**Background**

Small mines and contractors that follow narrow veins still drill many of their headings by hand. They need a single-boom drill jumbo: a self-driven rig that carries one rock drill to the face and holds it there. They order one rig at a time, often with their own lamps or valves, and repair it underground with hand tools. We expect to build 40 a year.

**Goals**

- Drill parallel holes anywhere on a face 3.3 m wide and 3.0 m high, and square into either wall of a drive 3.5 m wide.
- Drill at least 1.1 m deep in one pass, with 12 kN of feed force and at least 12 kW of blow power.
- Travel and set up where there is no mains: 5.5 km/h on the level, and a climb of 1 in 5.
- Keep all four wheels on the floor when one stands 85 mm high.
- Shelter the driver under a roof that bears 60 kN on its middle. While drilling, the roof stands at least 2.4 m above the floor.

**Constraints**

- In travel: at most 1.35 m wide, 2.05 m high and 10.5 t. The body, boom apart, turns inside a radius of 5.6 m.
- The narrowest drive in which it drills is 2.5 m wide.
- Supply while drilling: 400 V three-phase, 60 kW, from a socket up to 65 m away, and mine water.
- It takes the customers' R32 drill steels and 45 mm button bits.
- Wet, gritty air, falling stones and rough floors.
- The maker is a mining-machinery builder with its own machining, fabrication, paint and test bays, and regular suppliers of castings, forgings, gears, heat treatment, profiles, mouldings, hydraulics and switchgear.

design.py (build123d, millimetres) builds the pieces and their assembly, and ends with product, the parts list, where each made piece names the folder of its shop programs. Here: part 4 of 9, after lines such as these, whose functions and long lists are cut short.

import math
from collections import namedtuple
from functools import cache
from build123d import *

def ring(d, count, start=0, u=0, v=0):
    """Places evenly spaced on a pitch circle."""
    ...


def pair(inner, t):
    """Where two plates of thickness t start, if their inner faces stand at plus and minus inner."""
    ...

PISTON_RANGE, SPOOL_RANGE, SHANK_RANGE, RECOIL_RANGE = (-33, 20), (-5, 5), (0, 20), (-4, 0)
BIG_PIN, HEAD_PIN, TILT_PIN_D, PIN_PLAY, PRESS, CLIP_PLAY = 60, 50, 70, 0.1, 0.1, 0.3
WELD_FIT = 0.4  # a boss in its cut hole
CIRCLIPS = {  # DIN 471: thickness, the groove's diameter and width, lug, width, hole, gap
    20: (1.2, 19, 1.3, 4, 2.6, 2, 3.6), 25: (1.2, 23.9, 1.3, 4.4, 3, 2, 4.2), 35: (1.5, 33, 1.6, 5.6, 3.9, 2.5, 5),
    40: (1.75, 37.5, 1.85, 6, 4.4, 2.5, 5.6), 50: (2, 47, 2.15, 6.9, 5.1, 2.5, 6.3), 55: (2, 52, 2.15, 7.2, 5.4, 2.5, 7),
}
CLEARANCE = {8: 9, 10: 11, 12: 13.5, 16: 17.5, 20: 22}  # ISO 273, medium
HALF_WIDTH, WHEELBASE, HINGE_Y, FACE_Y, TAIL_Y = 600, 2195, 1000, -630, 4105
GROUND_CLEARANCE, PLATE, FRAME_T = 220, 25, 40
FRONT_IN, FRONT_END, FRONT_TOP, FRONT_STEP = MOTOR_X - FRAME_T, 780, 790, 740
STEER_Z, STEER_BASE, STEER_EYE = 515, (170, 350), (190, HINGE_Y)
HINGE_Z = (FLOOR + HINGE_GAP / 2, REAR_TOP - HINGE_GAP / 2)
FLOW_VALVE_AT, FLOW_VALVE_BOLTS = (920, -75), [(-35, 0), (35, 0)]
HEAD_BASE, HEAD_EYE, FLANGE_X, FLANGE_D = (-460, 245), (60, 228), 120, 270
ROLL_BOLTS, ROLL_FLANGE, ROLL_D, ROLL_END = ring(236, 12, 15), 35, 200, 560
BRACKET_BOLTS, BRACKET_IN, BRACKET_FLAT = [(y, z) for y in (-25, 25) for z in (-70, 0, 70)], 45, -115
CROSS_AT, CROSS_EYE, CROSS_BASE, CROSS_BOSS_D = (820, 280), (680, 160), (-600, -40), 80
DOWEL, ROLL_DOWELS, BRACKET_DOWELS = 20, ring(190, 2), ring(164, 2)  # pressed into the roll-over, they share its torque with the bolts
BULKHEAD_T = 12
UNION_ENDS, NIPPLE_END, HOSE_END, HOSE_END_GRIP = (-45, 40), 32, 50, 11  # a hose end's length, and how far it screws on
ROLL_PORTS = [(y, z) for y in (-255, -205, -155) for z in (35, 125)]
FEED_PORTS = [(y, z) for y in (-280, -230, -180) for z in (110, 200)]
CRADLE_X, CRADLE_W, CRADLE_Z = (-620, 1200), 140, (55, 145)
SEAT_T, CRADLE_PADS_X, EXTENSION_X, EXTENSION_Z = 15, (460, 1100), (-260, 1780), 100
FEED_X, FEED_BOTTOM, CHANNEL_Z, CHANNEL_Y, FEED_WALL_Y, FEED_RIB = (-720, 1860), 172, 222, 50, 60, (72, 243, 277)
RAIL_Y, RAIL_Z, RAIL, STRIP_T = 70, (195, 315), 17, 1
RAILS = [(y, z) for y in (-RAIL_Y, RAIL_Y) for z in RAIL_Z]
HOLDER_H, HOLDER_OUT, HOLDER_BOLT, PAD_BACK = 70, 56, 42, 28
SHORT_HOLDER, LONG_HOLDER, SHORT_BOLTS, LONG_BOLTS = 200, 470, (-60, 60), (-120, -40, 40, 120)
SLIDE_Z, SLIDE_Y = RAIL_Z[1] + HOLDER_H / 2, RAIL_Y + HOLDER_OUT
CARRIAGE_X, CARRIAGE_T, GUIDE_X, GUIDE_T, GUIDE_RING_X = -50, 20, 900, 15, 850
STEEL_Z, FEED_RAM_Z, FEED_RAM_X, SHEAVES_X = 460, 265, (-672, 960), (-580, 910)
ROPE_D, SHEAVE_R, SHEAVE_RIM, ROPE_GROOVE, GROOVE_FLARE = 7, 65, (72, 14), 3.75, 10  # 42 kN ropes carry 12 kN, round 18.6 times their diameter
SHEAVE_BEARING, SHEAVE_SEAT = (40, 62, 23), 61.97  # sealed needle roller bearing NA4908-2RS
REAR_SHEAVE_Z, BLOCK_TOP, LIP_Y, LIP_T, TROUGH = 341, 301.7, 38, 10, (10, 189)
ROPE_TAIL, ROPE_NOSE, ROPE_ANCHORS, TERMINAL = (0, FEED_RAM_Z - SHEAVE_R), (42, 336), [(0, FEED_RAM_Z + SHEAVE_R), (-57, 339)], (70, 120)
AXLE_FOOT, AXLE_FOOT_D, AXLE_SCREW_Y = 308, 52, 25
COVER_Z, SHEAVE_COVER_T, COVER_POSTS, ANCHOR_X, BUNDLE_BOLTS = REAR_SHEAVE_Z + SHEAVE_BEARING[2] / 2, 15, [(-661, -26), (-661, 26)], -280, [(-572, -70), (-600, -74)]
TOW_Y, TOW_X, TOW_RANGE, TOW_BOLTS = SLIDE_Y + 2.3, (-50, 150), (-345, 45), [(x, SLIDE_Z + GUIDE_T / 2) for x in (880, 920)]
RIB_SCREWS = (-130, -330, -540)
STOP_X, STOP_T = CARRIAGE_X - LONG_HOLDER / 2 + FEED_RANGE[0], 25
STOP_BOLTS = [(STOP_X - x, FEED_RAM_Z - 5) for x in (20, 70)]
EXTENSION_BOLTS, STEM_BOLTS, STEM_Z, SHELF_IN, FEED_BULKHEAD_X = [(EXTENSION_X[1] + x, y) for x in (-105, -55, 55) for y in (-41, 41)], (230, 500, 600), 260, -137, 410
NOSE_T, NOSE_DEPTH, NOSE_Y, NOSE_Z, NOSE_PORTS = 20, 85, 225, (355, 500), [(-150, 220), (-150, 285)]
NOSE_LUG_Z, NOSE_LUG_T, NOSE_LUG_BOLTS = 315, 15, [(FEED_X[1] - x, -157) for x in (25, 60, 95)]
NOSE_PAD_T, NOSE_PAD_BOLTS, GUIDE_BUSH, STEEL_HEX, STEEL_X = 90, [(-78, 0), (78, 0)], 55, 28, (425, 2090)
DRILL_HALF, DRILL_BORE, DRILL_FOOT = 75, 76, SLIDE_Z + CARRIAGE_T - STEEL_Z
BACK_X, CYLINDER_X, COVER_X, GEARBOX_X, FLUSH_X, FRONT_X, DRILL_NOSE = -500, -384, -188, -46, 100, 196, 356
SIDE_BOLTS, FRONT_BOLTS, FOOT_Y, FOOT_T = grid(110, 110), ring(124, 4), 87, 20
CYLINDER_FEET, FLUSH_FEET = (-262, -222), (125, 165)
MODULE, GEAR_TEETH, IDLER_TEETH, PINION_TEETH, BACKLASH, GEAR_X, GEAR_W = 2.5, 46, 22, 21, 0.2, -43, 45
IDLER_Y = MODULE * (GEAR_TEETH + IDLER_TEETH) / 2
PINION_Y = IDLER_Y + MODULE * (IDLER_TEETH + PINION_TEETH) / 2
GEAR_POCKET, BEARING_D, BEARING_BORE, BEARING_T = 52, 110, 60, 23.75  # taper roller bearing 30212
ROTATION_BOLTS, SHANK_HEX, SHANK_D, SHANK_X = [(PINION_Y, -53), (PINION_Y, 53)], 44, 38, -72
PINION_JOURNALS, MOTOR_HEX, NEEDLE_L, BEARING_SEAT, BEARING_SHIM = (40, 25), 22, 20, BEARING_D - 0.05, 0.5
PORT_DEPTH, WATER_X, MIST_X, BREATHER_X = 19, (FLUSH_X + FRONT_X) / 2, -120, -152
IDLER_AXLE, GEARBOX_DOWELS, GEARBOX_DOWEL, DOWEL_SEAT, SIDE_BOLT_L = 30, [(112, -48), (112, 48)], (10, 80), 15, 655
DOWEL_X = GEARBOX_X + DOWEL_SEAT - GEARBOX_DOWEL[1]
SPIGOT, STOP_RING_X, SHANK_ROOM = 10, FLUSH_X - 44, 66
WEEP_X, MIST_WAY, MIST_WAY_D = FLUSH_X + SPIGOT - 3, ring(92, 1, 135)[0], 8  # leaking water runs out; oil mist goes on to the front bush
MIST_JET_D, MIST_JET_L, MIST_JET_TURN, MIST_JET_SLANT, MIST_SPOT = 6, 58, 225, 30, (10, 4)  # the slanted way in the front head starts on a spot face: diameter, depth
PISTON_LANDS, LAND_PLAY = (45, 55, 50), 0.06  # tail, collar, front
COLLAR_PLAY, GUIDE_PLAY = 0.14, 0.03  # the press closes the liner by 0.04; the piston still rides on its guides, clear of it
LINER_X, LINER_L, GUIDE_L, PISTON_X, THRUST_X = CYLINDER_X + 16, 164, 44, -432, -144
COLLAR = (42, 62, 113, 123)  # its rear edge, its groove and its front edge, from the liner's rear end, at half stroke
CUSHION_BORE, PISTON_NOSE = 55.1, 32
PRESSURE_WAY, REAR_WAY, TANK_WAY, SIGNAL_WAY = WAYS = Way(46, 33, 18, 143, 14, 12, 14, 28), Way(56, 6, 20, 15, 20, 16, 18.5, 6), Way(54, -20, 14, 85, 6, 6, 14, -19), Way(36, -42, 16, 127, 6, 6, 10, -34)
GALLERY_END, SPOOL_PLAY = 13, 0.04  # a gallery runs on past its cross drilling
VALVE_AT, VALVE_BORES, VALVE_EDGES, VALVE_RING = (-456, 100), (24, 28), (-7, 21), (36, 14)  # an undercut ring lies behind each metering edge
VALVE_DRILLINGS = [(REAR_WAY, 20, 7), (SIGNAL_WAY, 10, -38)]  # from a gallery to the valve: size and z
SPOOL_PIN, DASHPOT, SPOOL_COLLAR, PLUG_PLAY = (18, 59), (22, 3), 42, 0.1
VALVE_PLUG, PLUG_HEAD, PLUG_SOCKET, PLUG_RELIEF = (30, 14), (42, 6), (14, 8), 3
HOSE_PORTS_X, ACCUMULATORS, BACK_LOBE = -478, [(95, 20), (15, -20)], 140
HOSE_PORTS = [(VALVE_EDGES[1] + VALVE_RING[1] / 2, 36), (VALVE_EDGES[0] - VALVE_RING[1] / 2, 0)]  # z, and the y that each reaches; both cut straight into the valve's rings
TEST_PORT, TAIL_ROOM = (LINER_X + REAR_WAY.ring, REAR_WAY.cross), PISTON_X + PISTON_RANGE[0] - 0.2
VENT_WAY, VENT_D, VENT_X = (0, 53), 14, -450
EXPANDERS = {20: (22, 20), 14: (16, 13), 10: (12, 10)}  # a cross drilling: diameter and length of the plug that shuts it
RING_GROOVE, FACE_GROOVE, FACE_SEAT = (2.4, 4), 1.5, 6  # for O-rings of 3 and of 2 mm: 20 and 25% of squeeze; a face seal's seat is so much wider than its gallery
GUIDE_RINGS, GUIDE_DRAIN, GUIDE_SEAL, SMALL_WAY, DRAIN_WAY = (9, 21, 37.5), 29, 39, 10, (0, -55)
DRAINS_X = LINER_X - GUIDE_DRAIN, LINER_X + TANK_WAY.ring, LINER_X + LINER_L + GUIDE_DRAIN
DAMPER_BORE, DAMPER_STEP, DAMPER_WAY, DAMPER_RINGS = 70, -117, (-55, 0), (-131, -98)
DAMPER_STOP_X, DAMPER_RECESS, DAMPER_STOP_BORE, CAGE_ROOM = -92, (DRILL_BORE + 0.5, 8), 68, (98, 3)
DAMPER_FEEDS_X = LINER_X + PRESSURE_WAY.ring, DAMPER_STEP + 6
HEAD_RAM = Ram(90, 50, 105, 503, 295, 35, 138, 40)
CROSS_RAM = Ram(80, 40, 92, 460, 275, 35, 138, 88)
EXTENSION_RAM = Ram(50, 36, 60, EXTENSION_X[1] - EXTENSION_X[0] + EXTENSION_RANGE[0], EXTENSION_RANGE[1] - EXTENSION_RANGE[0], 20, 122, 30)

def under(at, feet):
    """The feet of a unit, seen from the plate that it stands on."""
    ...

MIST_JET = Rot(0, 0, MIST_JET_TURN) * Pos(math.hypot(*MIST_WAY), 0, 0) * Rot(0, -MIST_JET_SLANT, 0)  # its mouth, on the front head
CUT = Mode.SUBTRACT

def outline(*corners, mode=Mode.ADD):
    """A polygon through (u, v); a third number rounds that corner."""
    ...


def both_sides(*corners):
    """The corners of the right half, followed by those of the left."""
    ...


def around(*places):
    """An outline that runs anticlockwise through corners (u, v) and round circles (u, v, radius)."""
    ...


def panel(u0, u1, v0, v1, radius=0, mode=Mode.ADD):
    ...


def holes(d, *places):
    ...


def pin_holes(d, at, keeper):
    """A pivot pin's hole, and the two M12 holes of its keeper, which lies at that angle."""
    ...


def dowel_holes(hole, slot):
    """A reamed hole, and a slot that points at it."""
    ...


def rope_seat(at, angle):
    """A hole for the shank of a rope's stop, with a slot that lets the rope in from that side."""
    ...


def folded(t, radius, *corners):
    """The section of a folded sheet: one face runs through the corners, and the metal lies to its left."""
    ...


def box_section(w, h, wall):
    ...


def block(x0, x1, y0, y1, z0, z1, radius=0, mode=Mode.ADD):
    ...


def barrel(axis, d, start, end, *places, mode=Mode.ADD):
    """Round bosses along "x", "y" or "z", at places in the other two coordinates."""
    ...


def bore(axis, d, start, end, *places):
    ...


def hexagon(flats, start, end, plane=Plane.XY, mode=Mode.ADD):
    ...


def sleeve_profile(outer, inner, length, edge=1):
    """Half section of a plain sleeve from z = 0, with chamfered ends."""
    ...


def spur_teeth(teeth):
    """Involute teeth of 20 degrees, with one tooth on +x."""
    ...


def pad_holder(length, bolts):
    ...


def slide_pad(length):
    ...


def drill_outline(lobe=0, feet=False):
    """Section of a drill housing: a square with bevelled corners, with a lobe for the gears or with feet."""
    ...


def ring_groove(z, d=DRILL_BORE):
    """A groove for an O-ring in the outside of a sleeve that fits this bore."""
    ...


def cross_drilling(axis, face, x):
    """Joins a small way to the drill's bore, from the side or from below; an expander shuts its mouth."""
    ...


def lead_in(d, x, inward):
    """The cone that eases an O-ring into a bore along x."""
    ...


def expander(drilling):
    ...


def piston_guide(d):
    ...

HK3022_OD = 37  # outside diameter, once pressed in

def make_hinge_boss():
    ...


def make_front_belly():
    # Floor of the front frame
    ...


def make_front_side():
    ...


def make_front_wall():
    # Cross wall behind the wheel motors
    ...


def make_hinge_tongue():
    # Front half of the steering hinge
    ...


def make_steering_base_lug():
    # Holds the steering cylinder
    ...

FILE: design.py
@cache
def make_guard_doubler():
    with BuildPart() as part:
        with BuildSketch():
            panel(HEAD_BASE[0] + 50, 60, 140, 270, 5)
        extrude(amount=10)
    return part.part


@cache
def make_yoke_flange():
    with BuildPart() as part:
        with BuildSketch(Plane.YZ):
            Circle(FLANGE_D / 2)
            holes(12, *ROLL_BOLTS)
            dowel_holes(*ROLL_DOWELS)
        extrude(amount=PLATE)
    return part.part


@cache
def make_yoke_plate():
    with BuildPart() as part:
        with BuildSketch():
            around((FLANGE_X, -80), (FLANGE_X, 80), (0, 0, 68))
            pin_holes(HEAD_PIN, (0, 0), 0)
        extrude(amount=PLATE)
    return part.part


@cache
def make_yoke_crank():
    with BuildPart() as part:
        with BuildSketch():
            around((FLANGE_X, 20), (FLANGE_X, FLANGE_D / 2), (FLANGE_X + PLATE - 2, FLANGE_D / 2), (*HEAD_EYE, 42), (85, 90), (85, 40))
            holes(HEAD_RAM.pin, HEAD_EYE)
        extrude(amount=PLATE)
    return part.part

@cache
def make_roll_over_shaft():
    with BuildPart() as part:
        barrel("x", FLANGE_D, 0, ROLL_FLANGE)
        chamfer(part.edges(), 2)
        barrel("x", 100, ROLL_FLANGE, ROLL_END - 60)
        bore("x", CLEARANCE[12], 0, ROLL_FLANGE, *ROLL_BOLTS)
        bore("x", DOWEL, 0, 24, *ROLL_DOWELS)
    return part.part


@cache
def make_roll_over_housing():
    with BuildPart() as part:
        barrel("x", ROLL_D, ROLL_FLANGE + 1, ROLL_END)
        barrel("x", ROLL_D + 10, ROLL_FLANGE + 1, 110)
        barrel("x", ROLL_D + 10, ROLL_END - 50, ROLL_END)
        block(270, 330, -25, 25, -ROLL_D / 2 - 22, -80)  # counterbalance valve
        for x in (330, 400):  # plugged ports
            barrel("z", 44, 0, ROLL_D / 2 + 4, (x, -30))
            bore("z", 28, ROLL_D / 2 - 14, ROLL_D / 2 + 4, (x, -30))
        bore("z", 10, 60, ROLL_D / 2, (130, -65), (185, -65), (400, -70))  # for hose clips
        bore("z", 10, 85, ROLL_D / 2, (440, -25))
        bore("x", 100.1, ROLL_FLANGE, ROLL_END - 59)
        bore("x", 16, ROLL_END - 32, ROLL_END, *BRACKET_BOLTS)
        bore("x", DOWEL, ROLL_END - 24, ROLL_END, *BRACKET_DOWELS)
    return part.part


@cache
def make_bracket_flange():
    with BuildPart() as part:
        with BuildSketch(Plane.YZ):
            around((BRACKET_FLAT, 100), (BRACKET_FLAT, -50), (0, 0, 110))
            holes(CLEARANCE[16], *BRACKET_BOLTS)
            dowel_holes(*BRACKET_DOWELS)
        extrude(amount=PLATE)
    return part.part


@cache
def make_bracket_cheek():
    with BuildPart() as part:
        with BuildSketch(Plane.XZ):
            x = ROLL_END + PLATE
            around((x, -85), (x + 70, -85), (*CROSS_AT, 53), (*CROSS_EYE, 42), (x, 90))
            holes(CROSS_BOSS_D + WELD_FIT, CROSS_AT)
            holes(CROSS_RAM.pin, CROSS_EYE)
        extrude(amount=20, dir=(0, 1, 0))
    return part.part


@cache
def make_roll_bulkhead():
    with BuildPart() as part:
        with BuildSketch(Plane.YZ):
            outline((BRACKET_FLAT, -50), (BRACKET_FLAT, 185, 10), (-305, 185, 30), (-305, -50, 30))
            holes(20.5, *ROLL_PORTS)
        extrude(amount=BULKHEAD_T)
    return part.part


@cache
def make_bulkhead_union():
    with BuildPart() as part:
        hexagon(30, 0, 14)
        barrel("z", 20, -BULKHEAD_T - 14, 0)
        barrel("z", 16, *UNION_ENDS)
        bore("z", 11, *UNION_ENDS)
    return part.part


@cache
def make_hose_nipple():
    with BuildPart() as part:
        hexagon(27, 0, 12)
        barrel("z", 20, -12, NIPPLE_END)
        bore("z", 14, -12, NIPPLE_END)
    return part.part


@cache
def make_hose_end():
    """Swivel nut and crimped ferrule."""
    with BuildPart() as part:
        barrel("z", 30, 20, HOSE_END)
        chamfer(part.edges().filter_by(GeomType.CIRCLE), 1.5)
        hexagon(24, 0, 16)
        barrel("z", 18, 16, 20)
        bore("z", 16, 0, HOSE_END_GRIP + 1)
        bore("z", 11, 0, HOSE_END)
        bore("z", 24, 24, HOSE_END)
    return part.part


@cache
def make_flow_valve():
    with BuildPart() as part:
        block(-55, 55, -40, 40, 0, 110, 4)
        bore("z", CLEARANCE[10], 0, 110, *FLOW_VALVE_BOLTS)
        bore("z", 28, 20, 110, *FLOW_VALVE_BOLTS)
    return part.part


# ---------------------------------------------------------------- Cradle and feed
@cache
def make_cradle_tube():
    with BuildPart() as part:
        with BuildSketch(Plane.YZ):
            box_section(CRADLE_W, CRADLE_Z[1] - CRADLE_Z[0], 8)
        extrude(amount=CRADLE_X[1] - CRADLE_X[0])
        bore("y", EXTENSION_RAM.pin, -CRADLE_W / 2, CRADLE_W / 2, (EXTENSION_X[0] - CRADLE_X[0], 0))
    return part.part


@cache
def make_cradle_lug():
    with BuildPart() as part:
        with BuildSketch(Plane.XZ):
            around((0, 0, 56), (175, 105, 25), (-175, 105, 25))
            pin_holes(HEAD_PIN, (0, 0), 90)
        extrude(amount=20, dir=(0, 1, 0))
    return part.part


@cache
def make_cradle_tail_lug():
    with BuildPart() as part:
        with BuildSketch(Plane.XZ):
            around((*CROSS_BASE, 38), (CROSS_BASE[0] + 130, 70), (CROSS_BASE[0] + 130, 125), (CRADLE_X[0], 125))
            holes(CROSS_RAM.pin, CROSS_BASE)
        extrude(amount=15, dir=(0, 1, 0))
    return part.part


@cache
def make_holder_seat():
    with BuildPart() as part:
        with BuildSketch():
            RectangleRounded(SHORT_HOLDER, 2 * SLIDE_Y + 4, 5)
            holes(CLEARANCE[12], *((x, side * (RAIL_Y + HOLDER_BOLT)) for x in SHORT_BOLTS for side in (-1, 1)))
        extrude(amount=SEAT_T)
    return part.part


@cache
def make_short_holder():
    return pad_holder(SHORT_HOLDER, SHORT_BOLTS)


@cache
def make_long_holder():
    return pad_holder(LONG_HOLDER, LONG_BOLTS)


@cache
def make_short_pad():
    return slide_pad(SHORT_HOLDER)


@cache
def make_long_pad():
    return slide_pad(LONG_HOLDER)


@cache
def make_feed_beam():
    with BuildPart() as part:
        rail = lambda z: [(FEED_WALL_Y, z - 7), (RAIL_Y, z - RAIL, 4), (RAIL_Y + RAIL, z, 4), (RAIL_Y, z + RAIL, 4), (FEED_WALL_Y, z + 7)]
        (rib_y, low, high), under_lip = FEED_RIB, BLOCK_TOP + 0.3
        rib = [(FEED_WALL_Y, low - 6), (rib_y, low), (rib_y, high), (FEED_WALL_Y, high + 6)]
        lip = [(CHANNEL_Y, under_lip + LIP_T), (LIP_Y, under_lip + LIP_T, 2), (LIP_Y, under_lip, 2), (CHANNEL_Y, under_lip)]
        trough = [(TROUGH[0], CHANNEL_Z, 2), (*TROUGH, 3)]  # for the pull rope and its sheave
        with BuildSketch(Plane.YZ.offset(FEED_X[0])):
            outline(*both_sides((FEED_WALL_Y, FEED_BOTTOM, 2), *rail(RAIL_Z[0]), *rib, *rail(RAIL_Z[1]), (CHANNEL_Y, RAIL_Z[1] + 7, 2), *lip, (CHANNEL_Y, CHANNEL_Z), *trough))
        extrude(amount=FEED_X[1] - FEED_X[0])
        bore("x", 10, FEED_X[0], FEED_X[0] + 28, *RAILS)
        bore("x", 10, FEED_X[1] - 28, FEED_X[1], *RAILS)
        bore("z", 12, FEED_BOTTOM, FEED_BOTTOM + 30, *EXTENSION_BOLTS)
        bore("y", 10, -rib_y, -CHANNEL_Y, *((x, STEM_Z) for x in STEM_BOLTS + RIB_SCREWS))
        bore("y", 10, CHANNEL_Y, rib_y, *STOP_BOLTS)
    return part.part


@cache
def make_carriage_stop():
    # Rear end of the drill feed
    with BuildPart() as part:
        with BuildSketch(Plane.XZ):
            panel(STOP_X - 90, STOP_X, FEED_RIB[1], 294, 3)
            holes(CLEARANCE[10], *STOP_BOLTS)
        extrude(amount=STOP_T, dir=(0, 1, 0))
    return part.part


@cache
def make_rail_strip():
    with BuildPart() as part:
        with BuildSketch(Plane.YZ):
            folded(STRIP_T, 4, (-6, RAIL - 6), (0, RAIL), (RAIL, 0), (0, -RAIL), (-6, 6 - RAIL))
        extrude(amount=FEED_X[1] - FEED_X[0])
    return part.part


@cache
def make_extension_foot():
    # Takes the extension rod under the beam
    with BuildPart() as part:
        with BuildSketch():
            panel(EXTENSION_X[1] - 125, EXTENSION_X[1] + 75, -59, 59, 6)
            holes(CLEARANCE[12], *EXTENSION_BOLTS)
        extrude(amount=12)
    return part.part


@cache
def make_extension_lug():
    with BuildPart() as part:
        with BuildSketch(Plane.XZ):
            x = EXTENSION_X[1]
            around((x + 38, FEED_BOTTOM - 12), (x - 38, FEED_BOTTOM - 12), (x, EXTENSION_Z, 26))
            holes(EXTENSION_RAM.pin, (x, EXTENSION_Z))
        extrude(amount=12, dir=(0, 1, 0))
    return part.part


@cache
def make_tail_plate():
    with BuildPart() as part:
        with BuildSketch(Plane.YZ):
            panel(-92, 92, FEED_BOTTOM, 336, 10)
            holes(CLEARANCE[10], *RAILS)
            holes(20.5, (0, FEED_RAM_Z))
            rope_seat(ROPE_TAIL, -90)
        extrude(amount=20)
    return part.part


@cache
def make_feed_barrel():
    with BuildPart() as part:
        (rear, front), (axle, _, wide) = FEED_RAM_X, SHEAVE_BEARING
        barrel("x", 62, rear, front, (0, FEED_RAM_Z))
        for x0, x1 in ((rear, SHEAVES_X[0] + 35), (front - 145, front)):
            block(x0, x1, 0.5 - CHANNEL_Y, CHANNEL_Y - 0.5, CHANNEL_Z + 0.3, BLOCK_TOP)
        barrel("z", 68, BLOCK_TOP, AXLE_FOOT + 10, (SHEAVES_X[0], 0))
        block(SHEAVES_X[1] - SHEAVE_RIM[0] - 4, front, -wide / 2 - 0.1, wide / 2 + 0.1, CHANNEL_Z, BLOCK_TOP, mode=CUT)
        bore("x", 50, -560, 115.5, (0, FEED_RAM_Z))
        bore("x", 32.1, rear, -560, (0, FEED_RAM_Z))
        bore("z", AXLE_FOOT_D + 0.05, AXLE_FOOT, AXLE_FOOT + 10, (SHEAVES_X[0], 0))
        bore("z", 16, AXLE_FOOT - 24, AXLE_FOOT, (SHEAVES_X[0], 0))
        bore("z", 10, BLOCK_TOP - 26, BLOCK_TOP, *COVER_POSTS)
        bore("y", axle, -CHANNEL_Y, CHANNEL_Y, (SHEAVES_X[1], FEED_RAM_Z))
        bore("z", 8, FEED_RAM_Z, BLOCK_TOP, (SHEAVES_X[1], AXLE_SCREW_Y))
    return part.part


@cache
def make_feed_rod():
    with BuildPart() as part:
        barrel("x", 20, FEED_X[0] - 60, FEED_X[0], (0, FEED_RAM_Z))
        barrel("x", 32, FEED_X[0], 43, (0, FEED_RAM_Z))
        barrel("x", 49.9, 42.8, 92.8, (0, FEED_RAM_Z))
    return part.part


@cache
def make_sheave():
    # Doubles the feed cylinder's stroke
    with BuildPart() as part:
        with BuildSketch(Plane.XZ):
            (rim, wide), hub, flare = SHEAVE_RIM, SHEAVE_BEARING[2] / 2 - 0.5, math.radians(GROOVE_FLARE)
            half = [(SHEAVE_SEAT / 2, hub - 1), (SHEAVE_SEAT / 2 + 1, hub), (42, hub), (46, wide / 2), (rim, wide / 2)]
            outline(*half, *((r, -z) for r, z in reversed(half)))
            centre = SHEAVE_R - ROPE_D / 2 + ROPE_GROOVE
            mouth = ROPE_GROOVE / math.cos(flare) + (rim - centre) * math.tan(flare)
            outline((centre - ROPE_GROOVE / math.sin(flare), 0, ROPE_GROOVE), (rim, -mouth), (rim, mouth), mode=CUT)
        revolve(axis=Axis.Z)
    return part.part


@cache
def make_sheave_bearing_outer():
    with BuildPart() as part:
        _, d, wide = SHEAVE_BEARING
        barrel("z", d, 0.5 - wide / 2, wide / 2 - 0.5)
        chamfer(part.edges().filter_by(GeomType.CIRCLE), 0.6)
        bore("z", 48.04, -wide / 2, wide / 2)
    return part.part


@cache
def make_sheave_bearing_inner():
    with BuildPart() as part:
        d, _, wide = SHEAVE_BEARING
        barrel("z", 48, -wide / 2, wide / 2)
        bore("z", d, -wide / 2, wide / 2)
    return part.part


@cache
def make_front_sheave_axle():
    """Lies in both cheeks of the feed cylinder's fork; a set screw holds it."""
    with BuildPart() as part:
        barrel("z", SHEAVE_BEARING[0] - 0.02, 2 - CHANNEL_Y, CHANNEL_Y - 2)
        chamfer(part.edges().filter_by(GeomType.CIRCLE), 1)
    return part.part


@cache
def make_rear_sheave_axle():
    """Its foot sits in a bore of the feed cylinder, which takes the rope's pull off the bolt."""
    with BuildPart() as part:
        with BuildSketch(Plane.XZ):
            r, foot, top = SHEAVE_BEARING[0] / 2 - 0.01, AXLE_FOOT_D / 2, COVER_Z - AXLE_FOOT - 0.5
            seat = COVER_Z - SHEAVE_BEARING[2] - AXLE_FOOT
            outline((8.5, 0), (foot - 1, 0), (foot, 1), (foot, seat), (r, seat), (r, top - 1), (r - 1, top), (8.5, top))
        revolve(axis=Axis.Z)
    return part.part


@cache
def make_cover_post():
    with BuildPart() as part:
        with BuildSketch(Plane.XZ):
            sleeve_profile(20, CLEARANCE[10], COVER_Z - BLOCK_TOP)
        revolve(axis=Axis.Z)
    return part.part


@cache
def make_sheave_cover():
    with BuildPart() as part:
        with BuildSketch():
            outline((-676, -92, 8), (-550, -92, 8), (-500, -45, 8), (-500, 45, 8), (-540, 80, 8), (-676, 80, 8))
            holes(10, *BUNDLE_BOLTS)
            holes(8, (-660, -76))
            holes(CLEARANCE[16], (SHEAVES_X[0], 0))
            holes(CLEARANCE[10], *COVER_POSTS)
        extrude(amount=SHEAVE_COVER_T)
    return part.part


@cache
def make_bundle_arm():
    with BuildPart() as part:
        with BuildSketch():
            around((-572, -70, 16), (-604, -72, 16), (-680, -180, 18))
            holes(CLEARANCE[10], *BUNDLE_BOLTS)
            holes(14, (-680, -180))  # for the strap
        extrude(amount=8)
    return part.part


@cache
def make_rope_terminal():
    """Its two nuts set the tension of both ropes, and take up 59 mm."""
    with BuildPart() as part:
        barrel("z", 12, -44, TERMINAL[0])
        barrel("z", 14, *TERMINAL)
    return part.part


@cache
def make_rope_stop():
    with BuildPart() as part:
        barrel("z", 12, -20, 0)
        barrel("z", 17, 0, 22)
    return part.part


@cache
def make_nose_plate():
    with BuildPart() as part:
        with BuildSketch(Plane.YZ):
            low, high = NOSE_Z
            outline((92, FEED_BOTTOM, 10), (92, 320), (NOSE_Y - 30, low), (NOSE_Y, low, 12), (NOSE_Y, high, 12), (-NOSE_Y, high, 12), (-NOSE_Y, low, 12), (-180, low - 20), (-180, FEED_BOTTOM, 15))
            with Locations((0, STEEL_Z)):
                SlotCenterPoint((0, 30), (0, 60), 150, mode=CUT)
            holes(CLEARANCE[10], *RAILS)
            holes(CLEARANCE[12], ROPE_NOSE)
            holes(20, *NOSE_PORTS)
        extrude(amount=NOSE_T)
    return part.part


@cache
def make_nose_box():
    with BuildPart() as part:
        with BuildSketch(Plane.YZ):
            half = (NOSE_Z[1] - NOSE_Z[0]) / 2
            folded(5, 10, (NOSE_Y - 125, -half), (NOSE_Y, -half), (NOSE_Y, half), (NOSE_Y - 125, half))
        extrude(amount=NOSE_DEPTH)
    return part.part


@cache
def make_nose_front():
    with BuildPart() as part:
        with BuildSketch(Plane.YZ):
            panel(-NOSE_Y, NOSE_Y, *NOSE_Z, 15)
            with Locations((0, STEEL_Z)):
                Circle(60)
            holes(GUIDE_BUSH + 0.5, (0, STEEL_Z))
            holes(10, *under((0, STEEL_Z), NOSE_PAD_BOLTS))
        extrude(amount=NOSE_T)
    return part.part


@cache
def make_nose_spigot():
    with BuildPart() as part:
        with BuildSketch():
            Circle(30)
            Circle(25, mode=CUT)
        extrude(amount=55)
    return part.part


@cache
def make_nose_lug():
    """Shields the two water hoses where they end."""
    with BuildPart() as part:
        with BuildSketch():
            outline((FEED_X[1], -134), (FEED_X[1] - 120, -134, 6), (FEED_X[1] - 120, -180, 6), (FEED_X[1], -180))
            holes(10, *NOSE_LUG_BOLTS)
        extrude(amount=NOSE_LUG_T)
    return part.part


@cache
def make_spray_nozzle():
    """Its orifice passes 2 l/min."""
    with BuildPart() as part:
        add(make_hose_nipple())
        barrel("z", 16, -12, -8)
        bore("z", 1, -12, -8)
    return part.part


@cache
def make_guide_bush():
    with BuildPart() as part:
        with BuildSketch(Plane.XZ):
            r, (_, groove, slot, *_) = GUIDE_BUSH / 2, CIRCLIPS[GUIDE_BUSH]
            outline((17, -30), (r - 1, -30), (r, -29), (r, 0), (38, 0), (38, 6), (19, 6), (17, 4))
            panel(groove / 2, r, -NOSE_T - CLIP_PLAY - slot, -NOSE_T - CLIP_PLAY, mode=CUT)
        revolve(axis=Axis.Z)
    return part.part


@cache
def make_nose_pad():
    """The bit draws back inside it."""
    with BuildPart() as part:
        barrel("z", 210, 0, NOSE_PAD_T)
        fillet(part.edges().group_by(Axis.Z)[-1], 8)
        bore("z", 60, 0, NOSE_PAD_T)
        bore("z", 77, 0, 6)
        bore("z", CLEARANCE[10], 0, 10, *((0, y) for y, _ in NOSE_PAD_BOLTS))
        bore("z", 30, 10, NOSE_PAD_T, *((0, y) for y, _ in NOSE_PAD_BOLTS))
    return part.part


@cache
def make_shelf_stem():
    with BuildPart() as part:
        with BuildSketch(Plane.YZ):
            Rectangle(-SHELF_IN - FEED_RIB[0], 25)
        extrude(amount=440)
        bore("y", CLEARANCE[10], -40, 40, *((x - STEM_BOLTS[0] + 35, 0) for x in STEM_BOLTS))
    return part.part


@cache
def make_hose_shelf():
    with BuildPart() as part:
        with BuildSketch(Plane.XZ):
            outline((160, 300, 12), (160, 40, 12), (520, 40), (660, 160, 20), (660, 300, 12))
            holes(CLEARANCE[10], *((x, STEM_Z) for x in STEM_BOLTS))
        extrude(amount=10, dir=(0, 1, 0))
    return part.part


@cache
def make_feed_bulkhead():
    with BuildPart() as part:
        with BuildSketch(Plane.YZ):
            outline((SHELF_IN - 10, 30), (SHELF_IN - 10, 255), (-325, 255, 30), (-325, 30, 30))
            holes(20.5, *FEED_PORTS)
        extrude(amount=BULKHEAD_T)
    return part.part


@cache
def make_shelf_rib():
    with BuildPart() as part:
        with BuildSketch():
            outline((0, 0), (0, -12), (45, -32), (70, -32), (70, 0))
        extrude(amount=10)
    return part.part


@cache
def make_carriage_plate():
    with BuildPart() as part:
        with BuildSketch():
            panel(CARRIAGE_X - LONG_HOLDER / 2 - 5, CARRIAGE_X + LONG_HOLDER / 2 + 5, -SLIDE_Y - 2, SLIDE_Y + 2, 8)
            holes(CLEARANCE[12], *((CARRIAGE_X + x, side * (RAIL_Y + HOLDER_BOLT)) for x in LONG_BOLTS for side in (-1, 1)))
            holes(12, *((x, side * FOOT_Y) for x in CYLINDER_FEET + FLUSH_FEET for side in (-1, 1)))
        extrude(amount=CARRIAGE_T)
        bore("y", 10, SLIDE_Y - 18, SLIDE_Y + 2, *((x, CARRIAGE_T / 2) for x in TOW_X))
    return part.part


@cache
def make_rope_anchor():
    # Each feed rope ends in a swaged stop behind it
    with BuildPart() as part:
        with BuildSketch(Plane.YZ):
            outline((-71, SLIDE_Z), (-71, 340), (-59, 328), (-45, 328), (-37, 320), (18, 320), (33, SLIDE_Z))
            for at in ROPE_ANCHORS:
                rope_seat(at, -90)
        extrude(amount=20)
    return part.part


@cache
def make_tow_roller():
    # Takes the middle guide along
    with BuildPart() as part:
        with BuildSketch(Plane.XZ):
            outline((5.5, 0), (8.5, 0), (9, 0.5), (9, 8.6), (15, 8.6), (15, 12), (14, 13), (5.5, 13))
        revolve(axis=Axis.Z)
    return part.part


@cache
def make_tow_bar():
    """The carriage's two rollers run in the slot, and take the middle guide along at each end of it."""
    with BuildPart() as part:
        with BuildSketch(Plane.XZ):
            z = SLIDE_Z + CARRIAGE_T / 2
            rear, front = TOW_X[0] - TOW_RANGE[1], TOW_X[1] - TOW_RANGE[0]
            panel(rear - 35, TOW_BOLTS[1][0] + 25, z - 22, z + 22, 10)
            with Locations(((rear + front) / 2, z)):
                SlotCenterToCenter(front - rear, 18.6, mode=CUT)
            holes(CLEARANCE[8], *TOW_BOLTS)
        extrude(amount=8, dir=(0, 1, 0))
    return part.part


@cache
def make_guide_saddle():
    with BuildPart() as part:
        with BuildSketch():
            x0, x1, wing = GUIDE_X - SHORT_HOLDER / 2, GUIDE_X + SHORT_HOLDER / 2, 92
            half = [(x0, TOW_Y, 6), (x0, wing, 6), (GUIDE_RING_X - 20, wing, 10), (GUIDE_RING_X - 20, -wing, 10), (x0, -wing, 6), (x0, -TOW_Y, 6)]
            outline(*half, (x1, -TOW_Y, 6), (x1, -wing, 6), (GUIDE_RING_X + 45, -wing, 10), (GUIDE_RING_X + 45, wing, 10), (x1, wing, 6), (x1, TOW_Y, 6))
            holes(CLEARANCE[12], *((GUIDE_X + x, side * (RAIL_Y + HOLDER_BOLT)) for x in SHORT_BOLTS for side in (-1, 1)))
        extrude(amount=GUIDE_T)
        bore("y", 8, TOW_Y - 16, TOW_Y, *((x, z - SLIDE_Z) for x, z in TOW_BOLTS))
    return part.part


@cache
def make_guide_ring():
    with BuildPart() as part:
        with BuildSketch(Plane.YZ):
            around((-60, SLIDE_Z + GUIDE_T), (60, SLIDE_Z + GUIDE_T), (0, STEEL_Z, 48))
            holes(GUIDE_BUSH + 0.5, (0, STEEL_Z))
        extrude(amount=NOSE_T)
    return part.part


# ---------------------------------------------------------------- Rock drill
@cache
def make_back_head():
    with BuildPart() as part:
        with BuildSketch(Plane.YZ.offset(BACK_X)):
            drill_outline()
            outline((0, -DRILL_HALF), (BACK_LOBE - 12, -DRILL_HALF), (BACK_LOBE, 12 - DRILL_HALF), (BACK_LOBE, DRILL_HALF - 12), (BACK_LOBE - 12, DRILL_HALF), (0, DRILL_HALF))
        extrude(amount=CYLINDER_X - BACK_X)
        bore("x", DRILL_BORE, LINER_X - GUIDE_L, CYLINDER_X)
        lead_in(DRILL_BORE, CYLINDER_X, -1)
        bore("x", 56, TAIL_ROOM, CYLINDER_X)
        bore("x", VENT_D, VENT_X - 8, CYLINDER_X, VENT_WAY)
        bore("z", VENT_D, 20, DRILL_HALF, (VENT_X, 0))
        bore("z", EXPANDERS[VENT_D][0], DRILL_HALF - EXPANDERS[VENT_D][1], DRILL_HALF, (VENT_X, 0))
        bore("x", SMALL_WAY, DRAINS_X[0] - 6, CYLINDER_X, DRAIN_WAY)
        cross_drilling("z", -DRILL_HALF, DRAINS_X[0])
        bore("x", 17, BACK_X, CYLINDER_X, *SIDE_BOLTS)
        bore("x", 20, BACK_X, BACK_X + PORT_DEPTH, *ACCUMULATORS)
        bore("x", 18.5, BACK_X, HOSE_PORTS_X + 4, *ACCUMULATORS)
        for oil, (z, reach) in zip((PRESSURE_WAY, TANK_WAY), HOSE_PORTS):
            bore("y", 18.5, reach, BACK_LOBE, (HOSE_PORTS_X, z))
            bore("y", 20, BACK_LOBE - PORT_DEPTH, BACK_LOBE, (HOSE_PORTS_X, z))
            bore("x", oil.gallery, HOSE_PORTS_X, CYLINDER_X, oil[:2])
            bore("z", VALVE_RING[0], z - VALVE_RING[1] / 2, z + VALVE_RING[1] / 2, VALVE_AT)
        for oil, d, z in VALVE_DRILLINGS:
            plug, deep = EXPANDERS[d]
            bore("x", oil.gallery, VALVE_AT[0] - 8, CYLINDER_X, oil[:2])
            bore("y", d, oil.y, BACK_LOBE, (VALVE_AT[0], z))
            bore("y", plug, BACK_LOBE - deep, BACK_LOBE, (VALVE_AT[0], z))
        bore("z", VALVE_BORES[0], -DRILL_HALF, DRILL_HALF, VALVE_AT)
        for side, edge in zip((-1, 1), VALVE_EDGES):
            bore("z", VALVE_BORES[1], *sorted((edge, side * DRILL_HALF)), VALVE_AT)
            bore("z", VALVE_PLUG[0], *sorted((side * (DRILL_HALF - PORT_DEPTH), side * DRILL_HALF)), VALVE_AT)
            bore("z", VALVE_PLUG[0] + FACE_SEAT, *sorted((side * (DRILL_HALF - FACE_GROOVE), side * DRILL_HALF)), VALVE_AT)
    return part.part


@cache
def make_drill_cylinder():
    with BuildPart() as part:
        with BuildSketch(Plane.YZ.offset(CYLINDER_X)):
            drill_outline(feet=True)
            holes(DRILL_BORE, (0, 0))
            holes(17, *SIDE_BOLTS)
        extrude(amount=COVER_X - CYLINDER_X)
        lead_in(DRILL_BORE, CYLINDER_X, 1)
        lead_in(DRILL_BORE, COVER_X, -1)
        for oil in WAYS:
            bore("x", oil.gallery, CYLINDER_X, LINER_X + oil.ring + GALLERY_END, oil[:2])
            bore("x", oil.gallery + FACE_SEAT, CYLINDER_X, CYLINDER_X + FACE_GROOVE, oil[:2])
        for oil in (PRESSURE_WAY, TANK_WAY, SIGNAL_WAY):
            at, (plug, deep) = (LINER_X + oil.ring, oil.cross), EXPANDERS[oil.drilling]
            bore("y", oil.drilling, 10, DRILL_HALF, at)
            bore("y", plug, DRILL_HALF - deep, DRILL_HALF, at)
        bore("x", SMALL_WAY, CYLINDER_X, COVER_X, DRAIN_WAY)
        bore("x", SMALL_WAY, DAMPER_FEEDS_X[0] - 6, COVER_X, DAMPER_WAY)
        bore("x", SMALL_WAY + FACE_SEAT, CYLINDER_X, CYLINDER_X + FACE_GROOVE, DRAIN_WAY)
        bore("x", SMALL_WAY + FACE_SEAT, COVER_X - FACE_GROOVE, COVER_X, DRAIN_WAY, DAMPER_WAY)
        cross_drilling("z", DRILL_FOOT, DRAINS_X[1])
        cross_drilling("y", -DRILL_HALF, DAMPER_FEEDS_X[0])
        bore("x", VENT_D, CYLINDER_X, COVER_X, VENT_WAY)
        for x in (CYLINDER_X, COVER_X - FACE_GROOVE):
            bore("x", VENT_D + FACE_SEAT, x, x + FACE_GROOVE, VENT_WAY)
        bore("y", REAR_WAY.drilling, -DRILL_HALF, REAR_WAY.y, TEST_PORT)  # the test port's core runs on across the bore, to the rear gallery
        bore("y", 20, -DRILL_HALF, PORT_DEPTH - DRILL_HALF, TEST_PORT)
        bore("z", CLEARANCE[12], DRILL_FOOT, DRILL_FOOT + FOOT_T, *((x, side * FOOT_Y) for x in CYLINDER_FEET for side in (-1, 1)))
    return part.part


@cache
def make_gear_cover():
    """A web in its bore takes the front guide's oil load from behind, and ends the recoil damper's stroke."""
    with BuildPart() as part:
        with BuildSketch(Plane.YZ.offset(COVER_X)):
            drill_outline(lobe=48)
            holes(60, (0, 0))
            holes(17, *SIDE_BOLTS)
            holes(47, (PINION_Y, 0))
        extrude(amount=DAMPER_STOP_X - COVER_X)
        bore("x", DRILL_BORE, COVER_X, LINER_X + LINER_L + GUIDE_L)
        bore("x", DAMPER_BORE, THRUST_X, DAMPER_STOP_X)
        bore("x", DRILL_BORE, DAMPER_STEP, DAMPER_STOP_X)
        lead_in(DRILL_BORE, COVER_X, 1)
        lead_in(DRILL_BORE, DAMPER_STOP_X, -1)
        lead_in(DAMPER_BORE, DAMPER_STEP, -1)
        bore("x", GEARBOX_DOWEL[0], DOWEL_X - 2, DAMPER_STOP_X, *GEARBOX_DOWELS)
        bore("x", VENT_D, COVER_X, BREATHER_X + 8, VENT_WAY)
        bore("x", SMALL_WAY, COVER_X, DRAINS_X[2] + 6, DRAIN_WAY)
        bore("x", SMALL_WAY, COVER_X, DAMPER_FEEDS_X[1] + 6, DAMPER_WAY)
        cross_drilling("z", -DRILL_HALF, DRAINS_X[2])
        cross_drilling("y", -DRILL_HALF, DAMPER_FEEDS_X[1])
        bore("x", 12, COVER_X, COVER_X + 26, *ROTATION_BOLTS)
        bore("z", 12, 20, DRILL_HALF, (BREATHER_X, 0))
        bore("z", 20, DRILL_HALF - PORT_DEPTH, DRILL_HALF, (BREATHER_X, 0))
        bore("y", 10, PINION_Y, PINION_Y + 48, (MIST_X, 0))  # oil mist comes in here, passes bearings and gears, and leaves by the front bush and the breather
        bore("y", 20, PINION_Y + 48 - PORT_DEPTH, PINION_Y + 48, (MIST_X, 0))
    return part.part


@cache
def make_gear_housing():
    with BuildPart() as part:
        floor = GEARBOX_X + GEAR_POCKET
        with BuildSketch(Plane.YZ.offset(GEARBOX_X)):
            drill_outline(lobe=48)
            holes(SHANK_ROOM, (0, 0))
            holes(17, *SIDE_BOLTS)
        extrude(amount=FLUSH_X - GEARBOX_X)
        for y, teeth in ((0, GEAR_TEETH), (IDLER_Y, IDLER_TEETH), (PINION_Y, PINION_TEETH)):
            bore("x", MODULE * (teeth + 2) + 6, GEARBOX_X, floor, (y, 0))
        bore("x", BEARING_SEAT, floor, floor + BEARING_T + BEARING_SHIM)
        bore("x", DRILL_BORE, STOP_RING_X, FLUSH_X)
        bore("x", MIST_WAY_D, floor, FLUSH_X, MIST_WAY)
        bore("x", GEARBOX_DOWEL[0], GEARBOX_X, GEARBOX_X + DOWEL_SEAT, *GEARBOX_DOWELS)
        bore("x", IDLER_AXLE, floor, floor + 20, (IDLER_Y, 0))
        bore("x", 32, floor, floor + 24, (PINION_Y, 0))
    return part.part


@cache
def make_flushing_housing():
    with BuildPart() as part:
        with BuildSketch(Plane.YZ.offset(FLUSH_X)):
            drill_outline(feet=True)
            holes(DRILL_BORE, (0, 0))
            holes(MIST_WAY_D, MIST_WAY)
        extrude(amount=FRONT_X - FLUSH_X)
        lead_in(DRILL_BORE, FRONT_X, -1)
        bore("x", 16, FLUSH_X, FLUSH_X + 36, *SIDE_BOLTS)
        bore("x", 12, FRONT_X - 26, FRONT_X, *FRONT_BOLTS)
        bore("y", 6, -DRILL_HALF, -30, (WEEP_X, 0))
        for axis, side in (("y", 1), ("y", -1), ("z", 1)):  # three water ports, two of them plugged
            bore(axis, 12, *sorted((side * 30, side * DRILL_HALF)), (WATER_X, 0))
            bore(axis, 20, *sorted((side * (DRILL_HALF - PORT_DEPTH), side * DRILL_HALF)), (WATER_X, 0))
        bore("z", CLEARANCE[12], DRILL_FOOT, DRILL_FOOT + FOOT_T, *((x, side * FOOT_Y) for x in FLUSH_FEET for side in (-1, 1)))
    return part.part


@cache
def make_front_head():
    with BuildPart() as part:
        with BuildSketch(Plane.XZ):
            length, spigot, rear = DRILL_NOSE - FRONT_X, (DRILL_BORE - LAND_PLAY) / 2, 0.2 - SPIGOT
            outline((21, rear), (spigot - 1, rear), (spigot, rear + 1), (spigot, 0), (DRILL_HALF - 2, 0), (DRILL_HALF, 2), (DRILL_HALF, 86), (DRILL_HALF - 4, 90), (50, 90), (50, 125), (40, length), (26, length), (25, length - 1), (25, length - 50), (21, length - 50))
        revolve(axis=Axis.Z)
        bore("z", CLEARANCE[12], 0, 90, *FRONT_BOLTS)
        for d, depth in (MIST_SPOT, (MIST_JET_D, MIST_JET_L)):  # leads the oil mist to the bush
            with Locations(MIST_JET * Pos(0, 0, depth)):
                Cylinder(d / 2, depth + MIST_SPOT[1], align=(Align.CENTER, Align.CENTER, Align.MAX), mode=CUT)
    return part.part


@cache
def make_front_bush():
    with BuildPart() as part:
        with BuildSketch(Plane.XZ):
            sleeve_profile(50 + PRESS, SHANK_D + 0.2, 50)
        revolve(axis=Axis.Z)
    return part.part

@cache
def make_flushing_head():
    # Leads water into the turning shank
    with BuildPart() as part:
        with BuildSketch(Plane.XZ):
            length, r, s = FRONT_X - FLUSH_X - 2 * SPIGOT, SHANK_D / 2 + 0.3, (DRILL_BORE - LAND_PLAY) / 2
            half = [(r + 4, 20), (r, 20), (r, 8), (24, 8), (24, 0), (s - 1, 0), (s, 1), (s, 31), (s - 3, 31)]
            outline(*half, *((u, length - v) for u, v in reversed(half)))
            for z in (16, length - 16):
                ring_groove(z)
        revolve(axis=Axis.Z)
        bore("y", 12, -s, s, (0, length / 2))
    return part.part


@cache
def make_stop_ring():
    # Keeps the shank in, and lies loose between a shoulder and the flushing head
    with BuildPart() as part:
        with BuildSketch(Plane.XZ):
            r, s, length = SHANK_D / 2 + 0.5, (DRILL_BORE - LAND_PLAY) / 2, FLUSH_X + SPIGOT - STOP_RING_X
            outline((r + 0.5, 0), (s - 1, 0), (s, 1), (s, length - 3), (s - 3, length), (r + 0.5, length), (r, length - 0.5), (r, 0.5))
        revolve(axis=Axis.Z)
        bore("y", 4, -s, 0, (0, length - 4))  # drains into the chamfer
    return part.part


@cache
def make_chuck_gear():
    # Turns the shank by its hexagon
    with BuildPart() as part:
        with BuildSketch(Plane.XZ):
            hub, front = BEARING_BORE / 2 + 0.01, GEAR_POCKET + BEARING_T - 2
            outline((0, 2 - BEARING_T), (hub - 1, 2 - BEARING_T), (hub, 3 - BEARING_T), (hub, 0), (36, 0), (36, GEAR_POCKET), (hub, GEAR_POCKET), (hub, front - 1), (hub - 1, front), (0, front))
        revolve(axis=Axis.Z)
        with BuildSketch(Plane.XY.offset(GEAR_X - GEARBOX_X)):
            spur_teeth(GEAR_TEETH)
        extrude(amount=GEAR_W)
        hexagon(SHANK_HEX, -BEARING_T, front, mode=CUT)
    return part.part


@cache
def make_idler_gear():
    # Bridges chuck and pinion
    with BuildPart() as part:
        with BuildSketch(Plane.XZ):
            panel(HK3022_OD / 2, 22, 0.3, GEAR_POCKET - 0.3)
        revolve(axis=Axis.Z)
        with BuildSketch(Plane.XY.offset(GEAR_X - GEARBOX_X)):
            spur_teeth(IDLER_TEETH)
            holes(HK3022_OD, (0, 0))
        extrude(amount=GEAR_W)
    return part.part


@cache
def make_bearing_shim():
    """Picked to set the end play of the chuck's two bearings."""
    with BuildPart() as part:
        with BuildSketch(Plane.YZ):
            Circle(BEARING_D / 2 - 1)
            holes(BEARING_D - 16, (0, 0))
        extrude(amount=BEARING_SHIM)
    return part.part


@cache
def make_idler_axle():
    with BuildPart() as part:
        with BuildSketch(Plane.XZ):
            r = IDLER_AXLE / 2 - 0.01
            outline((0, -19.8), (r - 1, -19.8), (r, -18.8), (r, GEAR_POCKET + 18.8), (r - 1, GEAR_POCKET + 19.8), (0, GEAR_POCKET + 19.8))
        revolve(axis=Axis.Z)
    return part.part


@cache
def make_pinion():
    # Sits on the motor's hexagon
    with BuildPart() as part:
        with BuildSketch(Plane.XZ):
            tail, tip = COVER_X - GEARBOX_X + 4, GEAR_POCKET + 22
            r, s = (d / 2 - 0.01 for d in PINION_JOURNALS)
            outline((0, tail), (r - 1, tail), (r, tail + 1), (r, 0.3), (22, 0.3), (22, GEAR_POCKET - 0.3), (s, GEAR_POCKET - 0.3), (s, tip - 1), (s - 1, tip), (0, tip))
        revolve(axis=Axis.Z)
        with BuildSketch(Plane.XY.offset(0.3)):
            spur_teeth(PINION_TEETH)
        extrude(amount=GEAR_POCKET - 0.6)
        bore("z", MOTOR_HEX, tail, tail + 36)
        hexagon(MOTOR_HEX, tail, tail + 30, mode=CUT)
    return part.part


@cache
def make_thrust_sleeve():
    # Passes the feed's thrust to the shank, and floats on oil behind its step
    with BuildPart() as part:
        with BuildSketch(Plane.XZ):
            small, large = ((d - LAND_PLAY) / 2 for d in (DAMPER_BORE, DRILL_BORE))
            rear, step, shoulder, nose = THRUST_X - RECOIL_RANGE[0] + 0.2, DAMPER_STEP - RECOIL_RANGE[0] + 3, DAMPER_STOP_X + DAMPER_RECESS[1] - 0.2, SHANK_X - 0.2
            outline((28, rear), (small - 1, rear), (small, rear + 1), (small, step), (large, step), (large, shoulder), (33, shoulder), (33, nose), (18.3, nose), (18.3, nose - 10), (28, nose - 10))
            for z, d in zip(DAMPER_RINGS, (DAMPER_BORE, DRILL_BORE)):
                ring_groove(z, d)
        revolve(axis=Axis.Z)
        bore("z", 4, nose - 10, nose, *ring(51.5, 2, 90))  # for the oil mist
    return part.part


@cache
def make_damper_stop():
    # Shuts the gear housing and carries the rear bearings. Its wall stops the thrust sleeve, and gives the bearing's cup its own shoulder
    with BuildPart() as part:
        with BuildSketch(Plane.YZ.offset(DAMPER_STOP_X)):
            drill_outline(lobe=48)
            holes(DAMPER_STOP_BORE, (0, 0))
            holes(17, *SIDE_BOLTS)
            holes(47, (PINION_Y, 0))
            holes(GEARBOX_DOWEL[0], *GEARBOX_DOWELS)
        extrude(amount=GEARBOX_X - DAMPER_STOP_X)
        bore("x", DAMPER_RECESS[0], DAMPER_STOP_X, DAMPER_STOP_X + DAMPER_RECESS[1])
        bore("x", BEARING_SEAT, GEARBOX_X - BEARING_T, GEARBOX_X)
        bore("x", CAGE_ROOM[0], GEARBOX_X - BEARING_T - CAGE_ROOM[1], GEARBOX_X)
        bore("x", IDLER_AXLE, GEARBOX_X - 20, GEARBOX_X, (IDLER_Y, 0))
    return part.part


@cache
def make_tail_guide():
    # Guides and seals the piston
    return piston_guide(PISTON_LANDS[0])


@cache
def make_front_guide():
    # Guides and seals the piston
    return piston_guide(PISTON_LANDS[2])


@cache
def make_cylinder_liner():
    # Each ring on its outside leads one gallery to four ports
    with BuildPart() as part:
        with BuildSketch(Plane.XZ):
            sleeve_profile(DRILL_BORE + 0.06, PISTON_LANDS[1], LINER_L)
            for oil in WAYS:
                panel(DRILL_BORE / 2 - 5, DRILL_BORE, oil.ring - oil.width / 2, oil.ring + oil.width / 2, mode=CUT)
            panel(0, CUSHION_BORE / 2, PRESSURE_WAY.ring - PRESSURE_WAY.width / 2, LINER_L, mode=CUT)
        revolve(axis=Axis.Z)
        for oil in WAYS:
            for axis in "xy":
                bore(axis, oil.port, -DRILL_BORE, DRILL_BORE, (0, oil.ring))
    return part.part


@cache
def make_valve_spool():
    """Pressure on its upper end holds the rear chamber open to the tank, until the signal on its head lifts it. Its bore leads the pressure under the lower pin."""
    with BuildPart() as part:
        with BuildSketch(Plane.XZ):
            (low, high), lap, end = VALVE_EDGES, 0.3, SPOOL_PIN[1]
            r, head = ((d - SPOOL_PLAY) / 2 for d in VALVE_BORES)
            pin, collar = ((d - PLUG_PLAY) / 2 for d in (SPOOL_PIN[0], DASHPOT[0]))
            tip = [(collar, SPOOL_COLLAR), (pin, SPOOL_COLLAR), (pin, end), (4, end)]
            outline(*((u, -v) for u, v in reversed(tip)), (collar, -34), (head, -34), (head, -22), (r, -22), (r, low + lap), (6.5, low + lap), (6.5, high - lap), (r, high - lap), (r, high + 7), (collar, high + 7), *tip)
        revolve(axis=Axis.Z)
        bore("y", 6, -head, head, (0, high + 12))
    return part.part


@cache
def make_valve_plug():
    # Its pilot centres it in the valve's bore, and its dashpot brakes the spool
    with BuildPart() as part:
        (d, length), (flange, t), tip = VALVE_PLUG, PLUG_HEAD, SPOOL_COLLAR + SPOOL_RANGE[1] - DASHPOT[1] - DRILL_HALF
        with BuildSketch(Plane.XZ):
            pilot, r, s = (VALVE_BORES[1] - SPOOL_PLAY) / 2, d / 2, flange / 2
            outline((0, tip), (pilot - 1, tip), (pilot, tip + 1), (pilot, -length), (r, 1 - length), (r, -PLUG_RELIEF), (r - 1.2, -PLUG_RELIEF), (r - 1.2, 0), (s - 0.5, 0), (s, 0.5), (s, t - 1), (s - 1, t), (0, t))
        revolve(axis=Axis.Z)
        bore("z", DASHPOT[0], tip, tip + DASHPOT[1] + 0.1)
        bore("z", SPOOL_PIN[0], tip, SPOOL_PIN[1] + SPOOL_RANGE[1] + 1 - DRILL_HALF)
        bore("z", PLUG_SOCKET[0], t - PLUG_SOCKET[1] - 2, t)
        hexagon(PLUG_SOCKET[0], t - PLUG_SOCKET[1], t, mode=CUT)
    return part.part


@cache
def make_valve_expander():
    return expander(20)


@cache
def make_large_expander():
    return expander(14)


@cache
def make_small_expander():
    return expander(10)


@cache
def make_impact_piston():
    # Strikes the shank
    with BuildPart() as part:
        with BuildSketch(Plane.XZ):
            length = SHANK_X - PISTON_X - PISTON_RANGE[1] - 0.2
            tail, collar, front = ((d - play) / 2 for d, play in zip(PISTON_LANDS, (LAND_PLAY, COLLAR_PLAY, LAND_PLAY)))
            a, b, c, d = (LINER_X - PISTON_X + edge for edge in COLLAR)
            outline((0, 0), (tail - 2, 0), (tail, 4), (tail, a), (collar, a), (collar, b), (collar - 3, b), (collar - 3, c), (collar, c), (collar, d), (front, d), (front, length - PISTON_NOSE - 7), (18, length - PISTON_NOSE), (18, length - 1), (17, length), (0, length))
        revolve(axis=Axis.Z)
    return part.part


@cache
def make_port_plug():
    with BuildPart() as part:
        barrel("z", 20, -14, 0)
        barrel("z", 32, 0, 5)
        hexagon(10, -2, 5, mode=CUT)
    return part.part


@cache
def make_breather():
    with BuildPart() as part:
        barrel("z", 20, -14, 0)
        hexagon(27, 0, 5)
        bore("z", 8, -14, 5)
    return part.part


@cache
def make_shank_adapter():
    with BuildPart() as part:
        hexagon(SHANK_HEX - 0.2, SHANK_X, STOP_RING_X - SHANK_RANGE[1] - 0.2)
        barrel("z", SHANK_D, 0, STEEL_X[0])
        bore("z", 10, WATER_X - SHANK_RANGE[1], STEEL_X[0])
        bore("y", 10, 0, SHANK_D, (0, WATER_X - (SHANK_RANGE[1] + RECOIL_RANGE[0]) / 2))
    return part.part


@cache
def make_coupling_sleeve():
    with BuildPart() as part:
        barrel("z", 55, DRILL_NOSE + 6, STEEL_X[0] + 65)
        chamfer(part.edges().filter_by(GeomType.CIRCLE), 3)
        bore("z", SHANK_D, DRILL_NOSE, STEEL_X[0])
        bore("z", 32, STEEL_X[0], STEEL_X[0] + 65)
    return part.part


@cache
def make_drill_steel():
    with BuildPart() as part:
        barrel("z", 32, STEEL_X[0], STEEL_X[0] + 70)
        hexagon(STEEL_HEX, STEEL_X[0] + 70, STEEL_X[1] - 55)
        barrel("z", 32, STEEL_X[1] - 55, STEEL_X[1])
        bore("z", 9, *STEEL_X)
    return part.part


@cache
def make_button_bit():
    with BuildPart() as part:
        barrel("z", 41, -50, 0)
        barrel("z", 45, 0, 18)
        barrel("z", 9, 18, 23, *ring(30, 6))
        bore("z", 32, -50, 0)
        bore("z", 6, 0, 18)
    return part.part


@cache
def make_rotation_motor():
    with BuildPart() as part:
        with BuildSketch():
            SlotCenterToCenter(106, 28)
            Circle(48)
            holes(CLEARANCE[12], (-53, 0), (53, 0))
        extrude(amount=15)
        barrel("z", 76, 15, 70)
        block(-38, 38, -40, 46, 70, 130, 6)
        barrel("z", 78, 130, 188)
        barrel("y", 26, 40, 66, (-18, 100), (18, 100))
        bore("z", 25.1, 0, 60)
    return part.part


@cache
def make_rotation_shaft():
    with BuildPart() as part:
        barrel("z", 25, -3, 59.8)
        hexagon(21.9, -33, -3)
        barrel("z", 21, -39.8, -33)
    return part.part


@cache
def make_accumulator():
    with BuildPart() as part:
        barrel("z", 20, -12, 0)
        barrel("z", 74, 0, 45)
        barrel("z", 64, 45, 95)
        hexagon(46, 95, 108)
    return part.part


if __name__ == "__main__":
    assembly = Compound(children=[
        # Front frame
        Pos(0, 0, GROUND_CLEARANCE) * make_front_belly(),  # Front belly-1
        *[Pos(x, 0, 0) * make_front_side() for x in pair(FRONT_IN, FRAME_T)],  # Front side
        *[Pos(0, 0, STEER_Z + z) * make_steering_base_lug() for z in pair(21, 20)],  # Steering base lug
        Pos(0, FRONT_END - PLATE, 0) * make_front_wall(),  # Front wall-1
        *[Pos(0, 0, z - FRAME_T / 2) * make_hinge_tongue() for z in HINGE_Z],  # Hinge tongue
        *[Pos(0, HINGE_Y, z) * make_hinge_boss() for z in HINGE_Z],  # Hinge boss
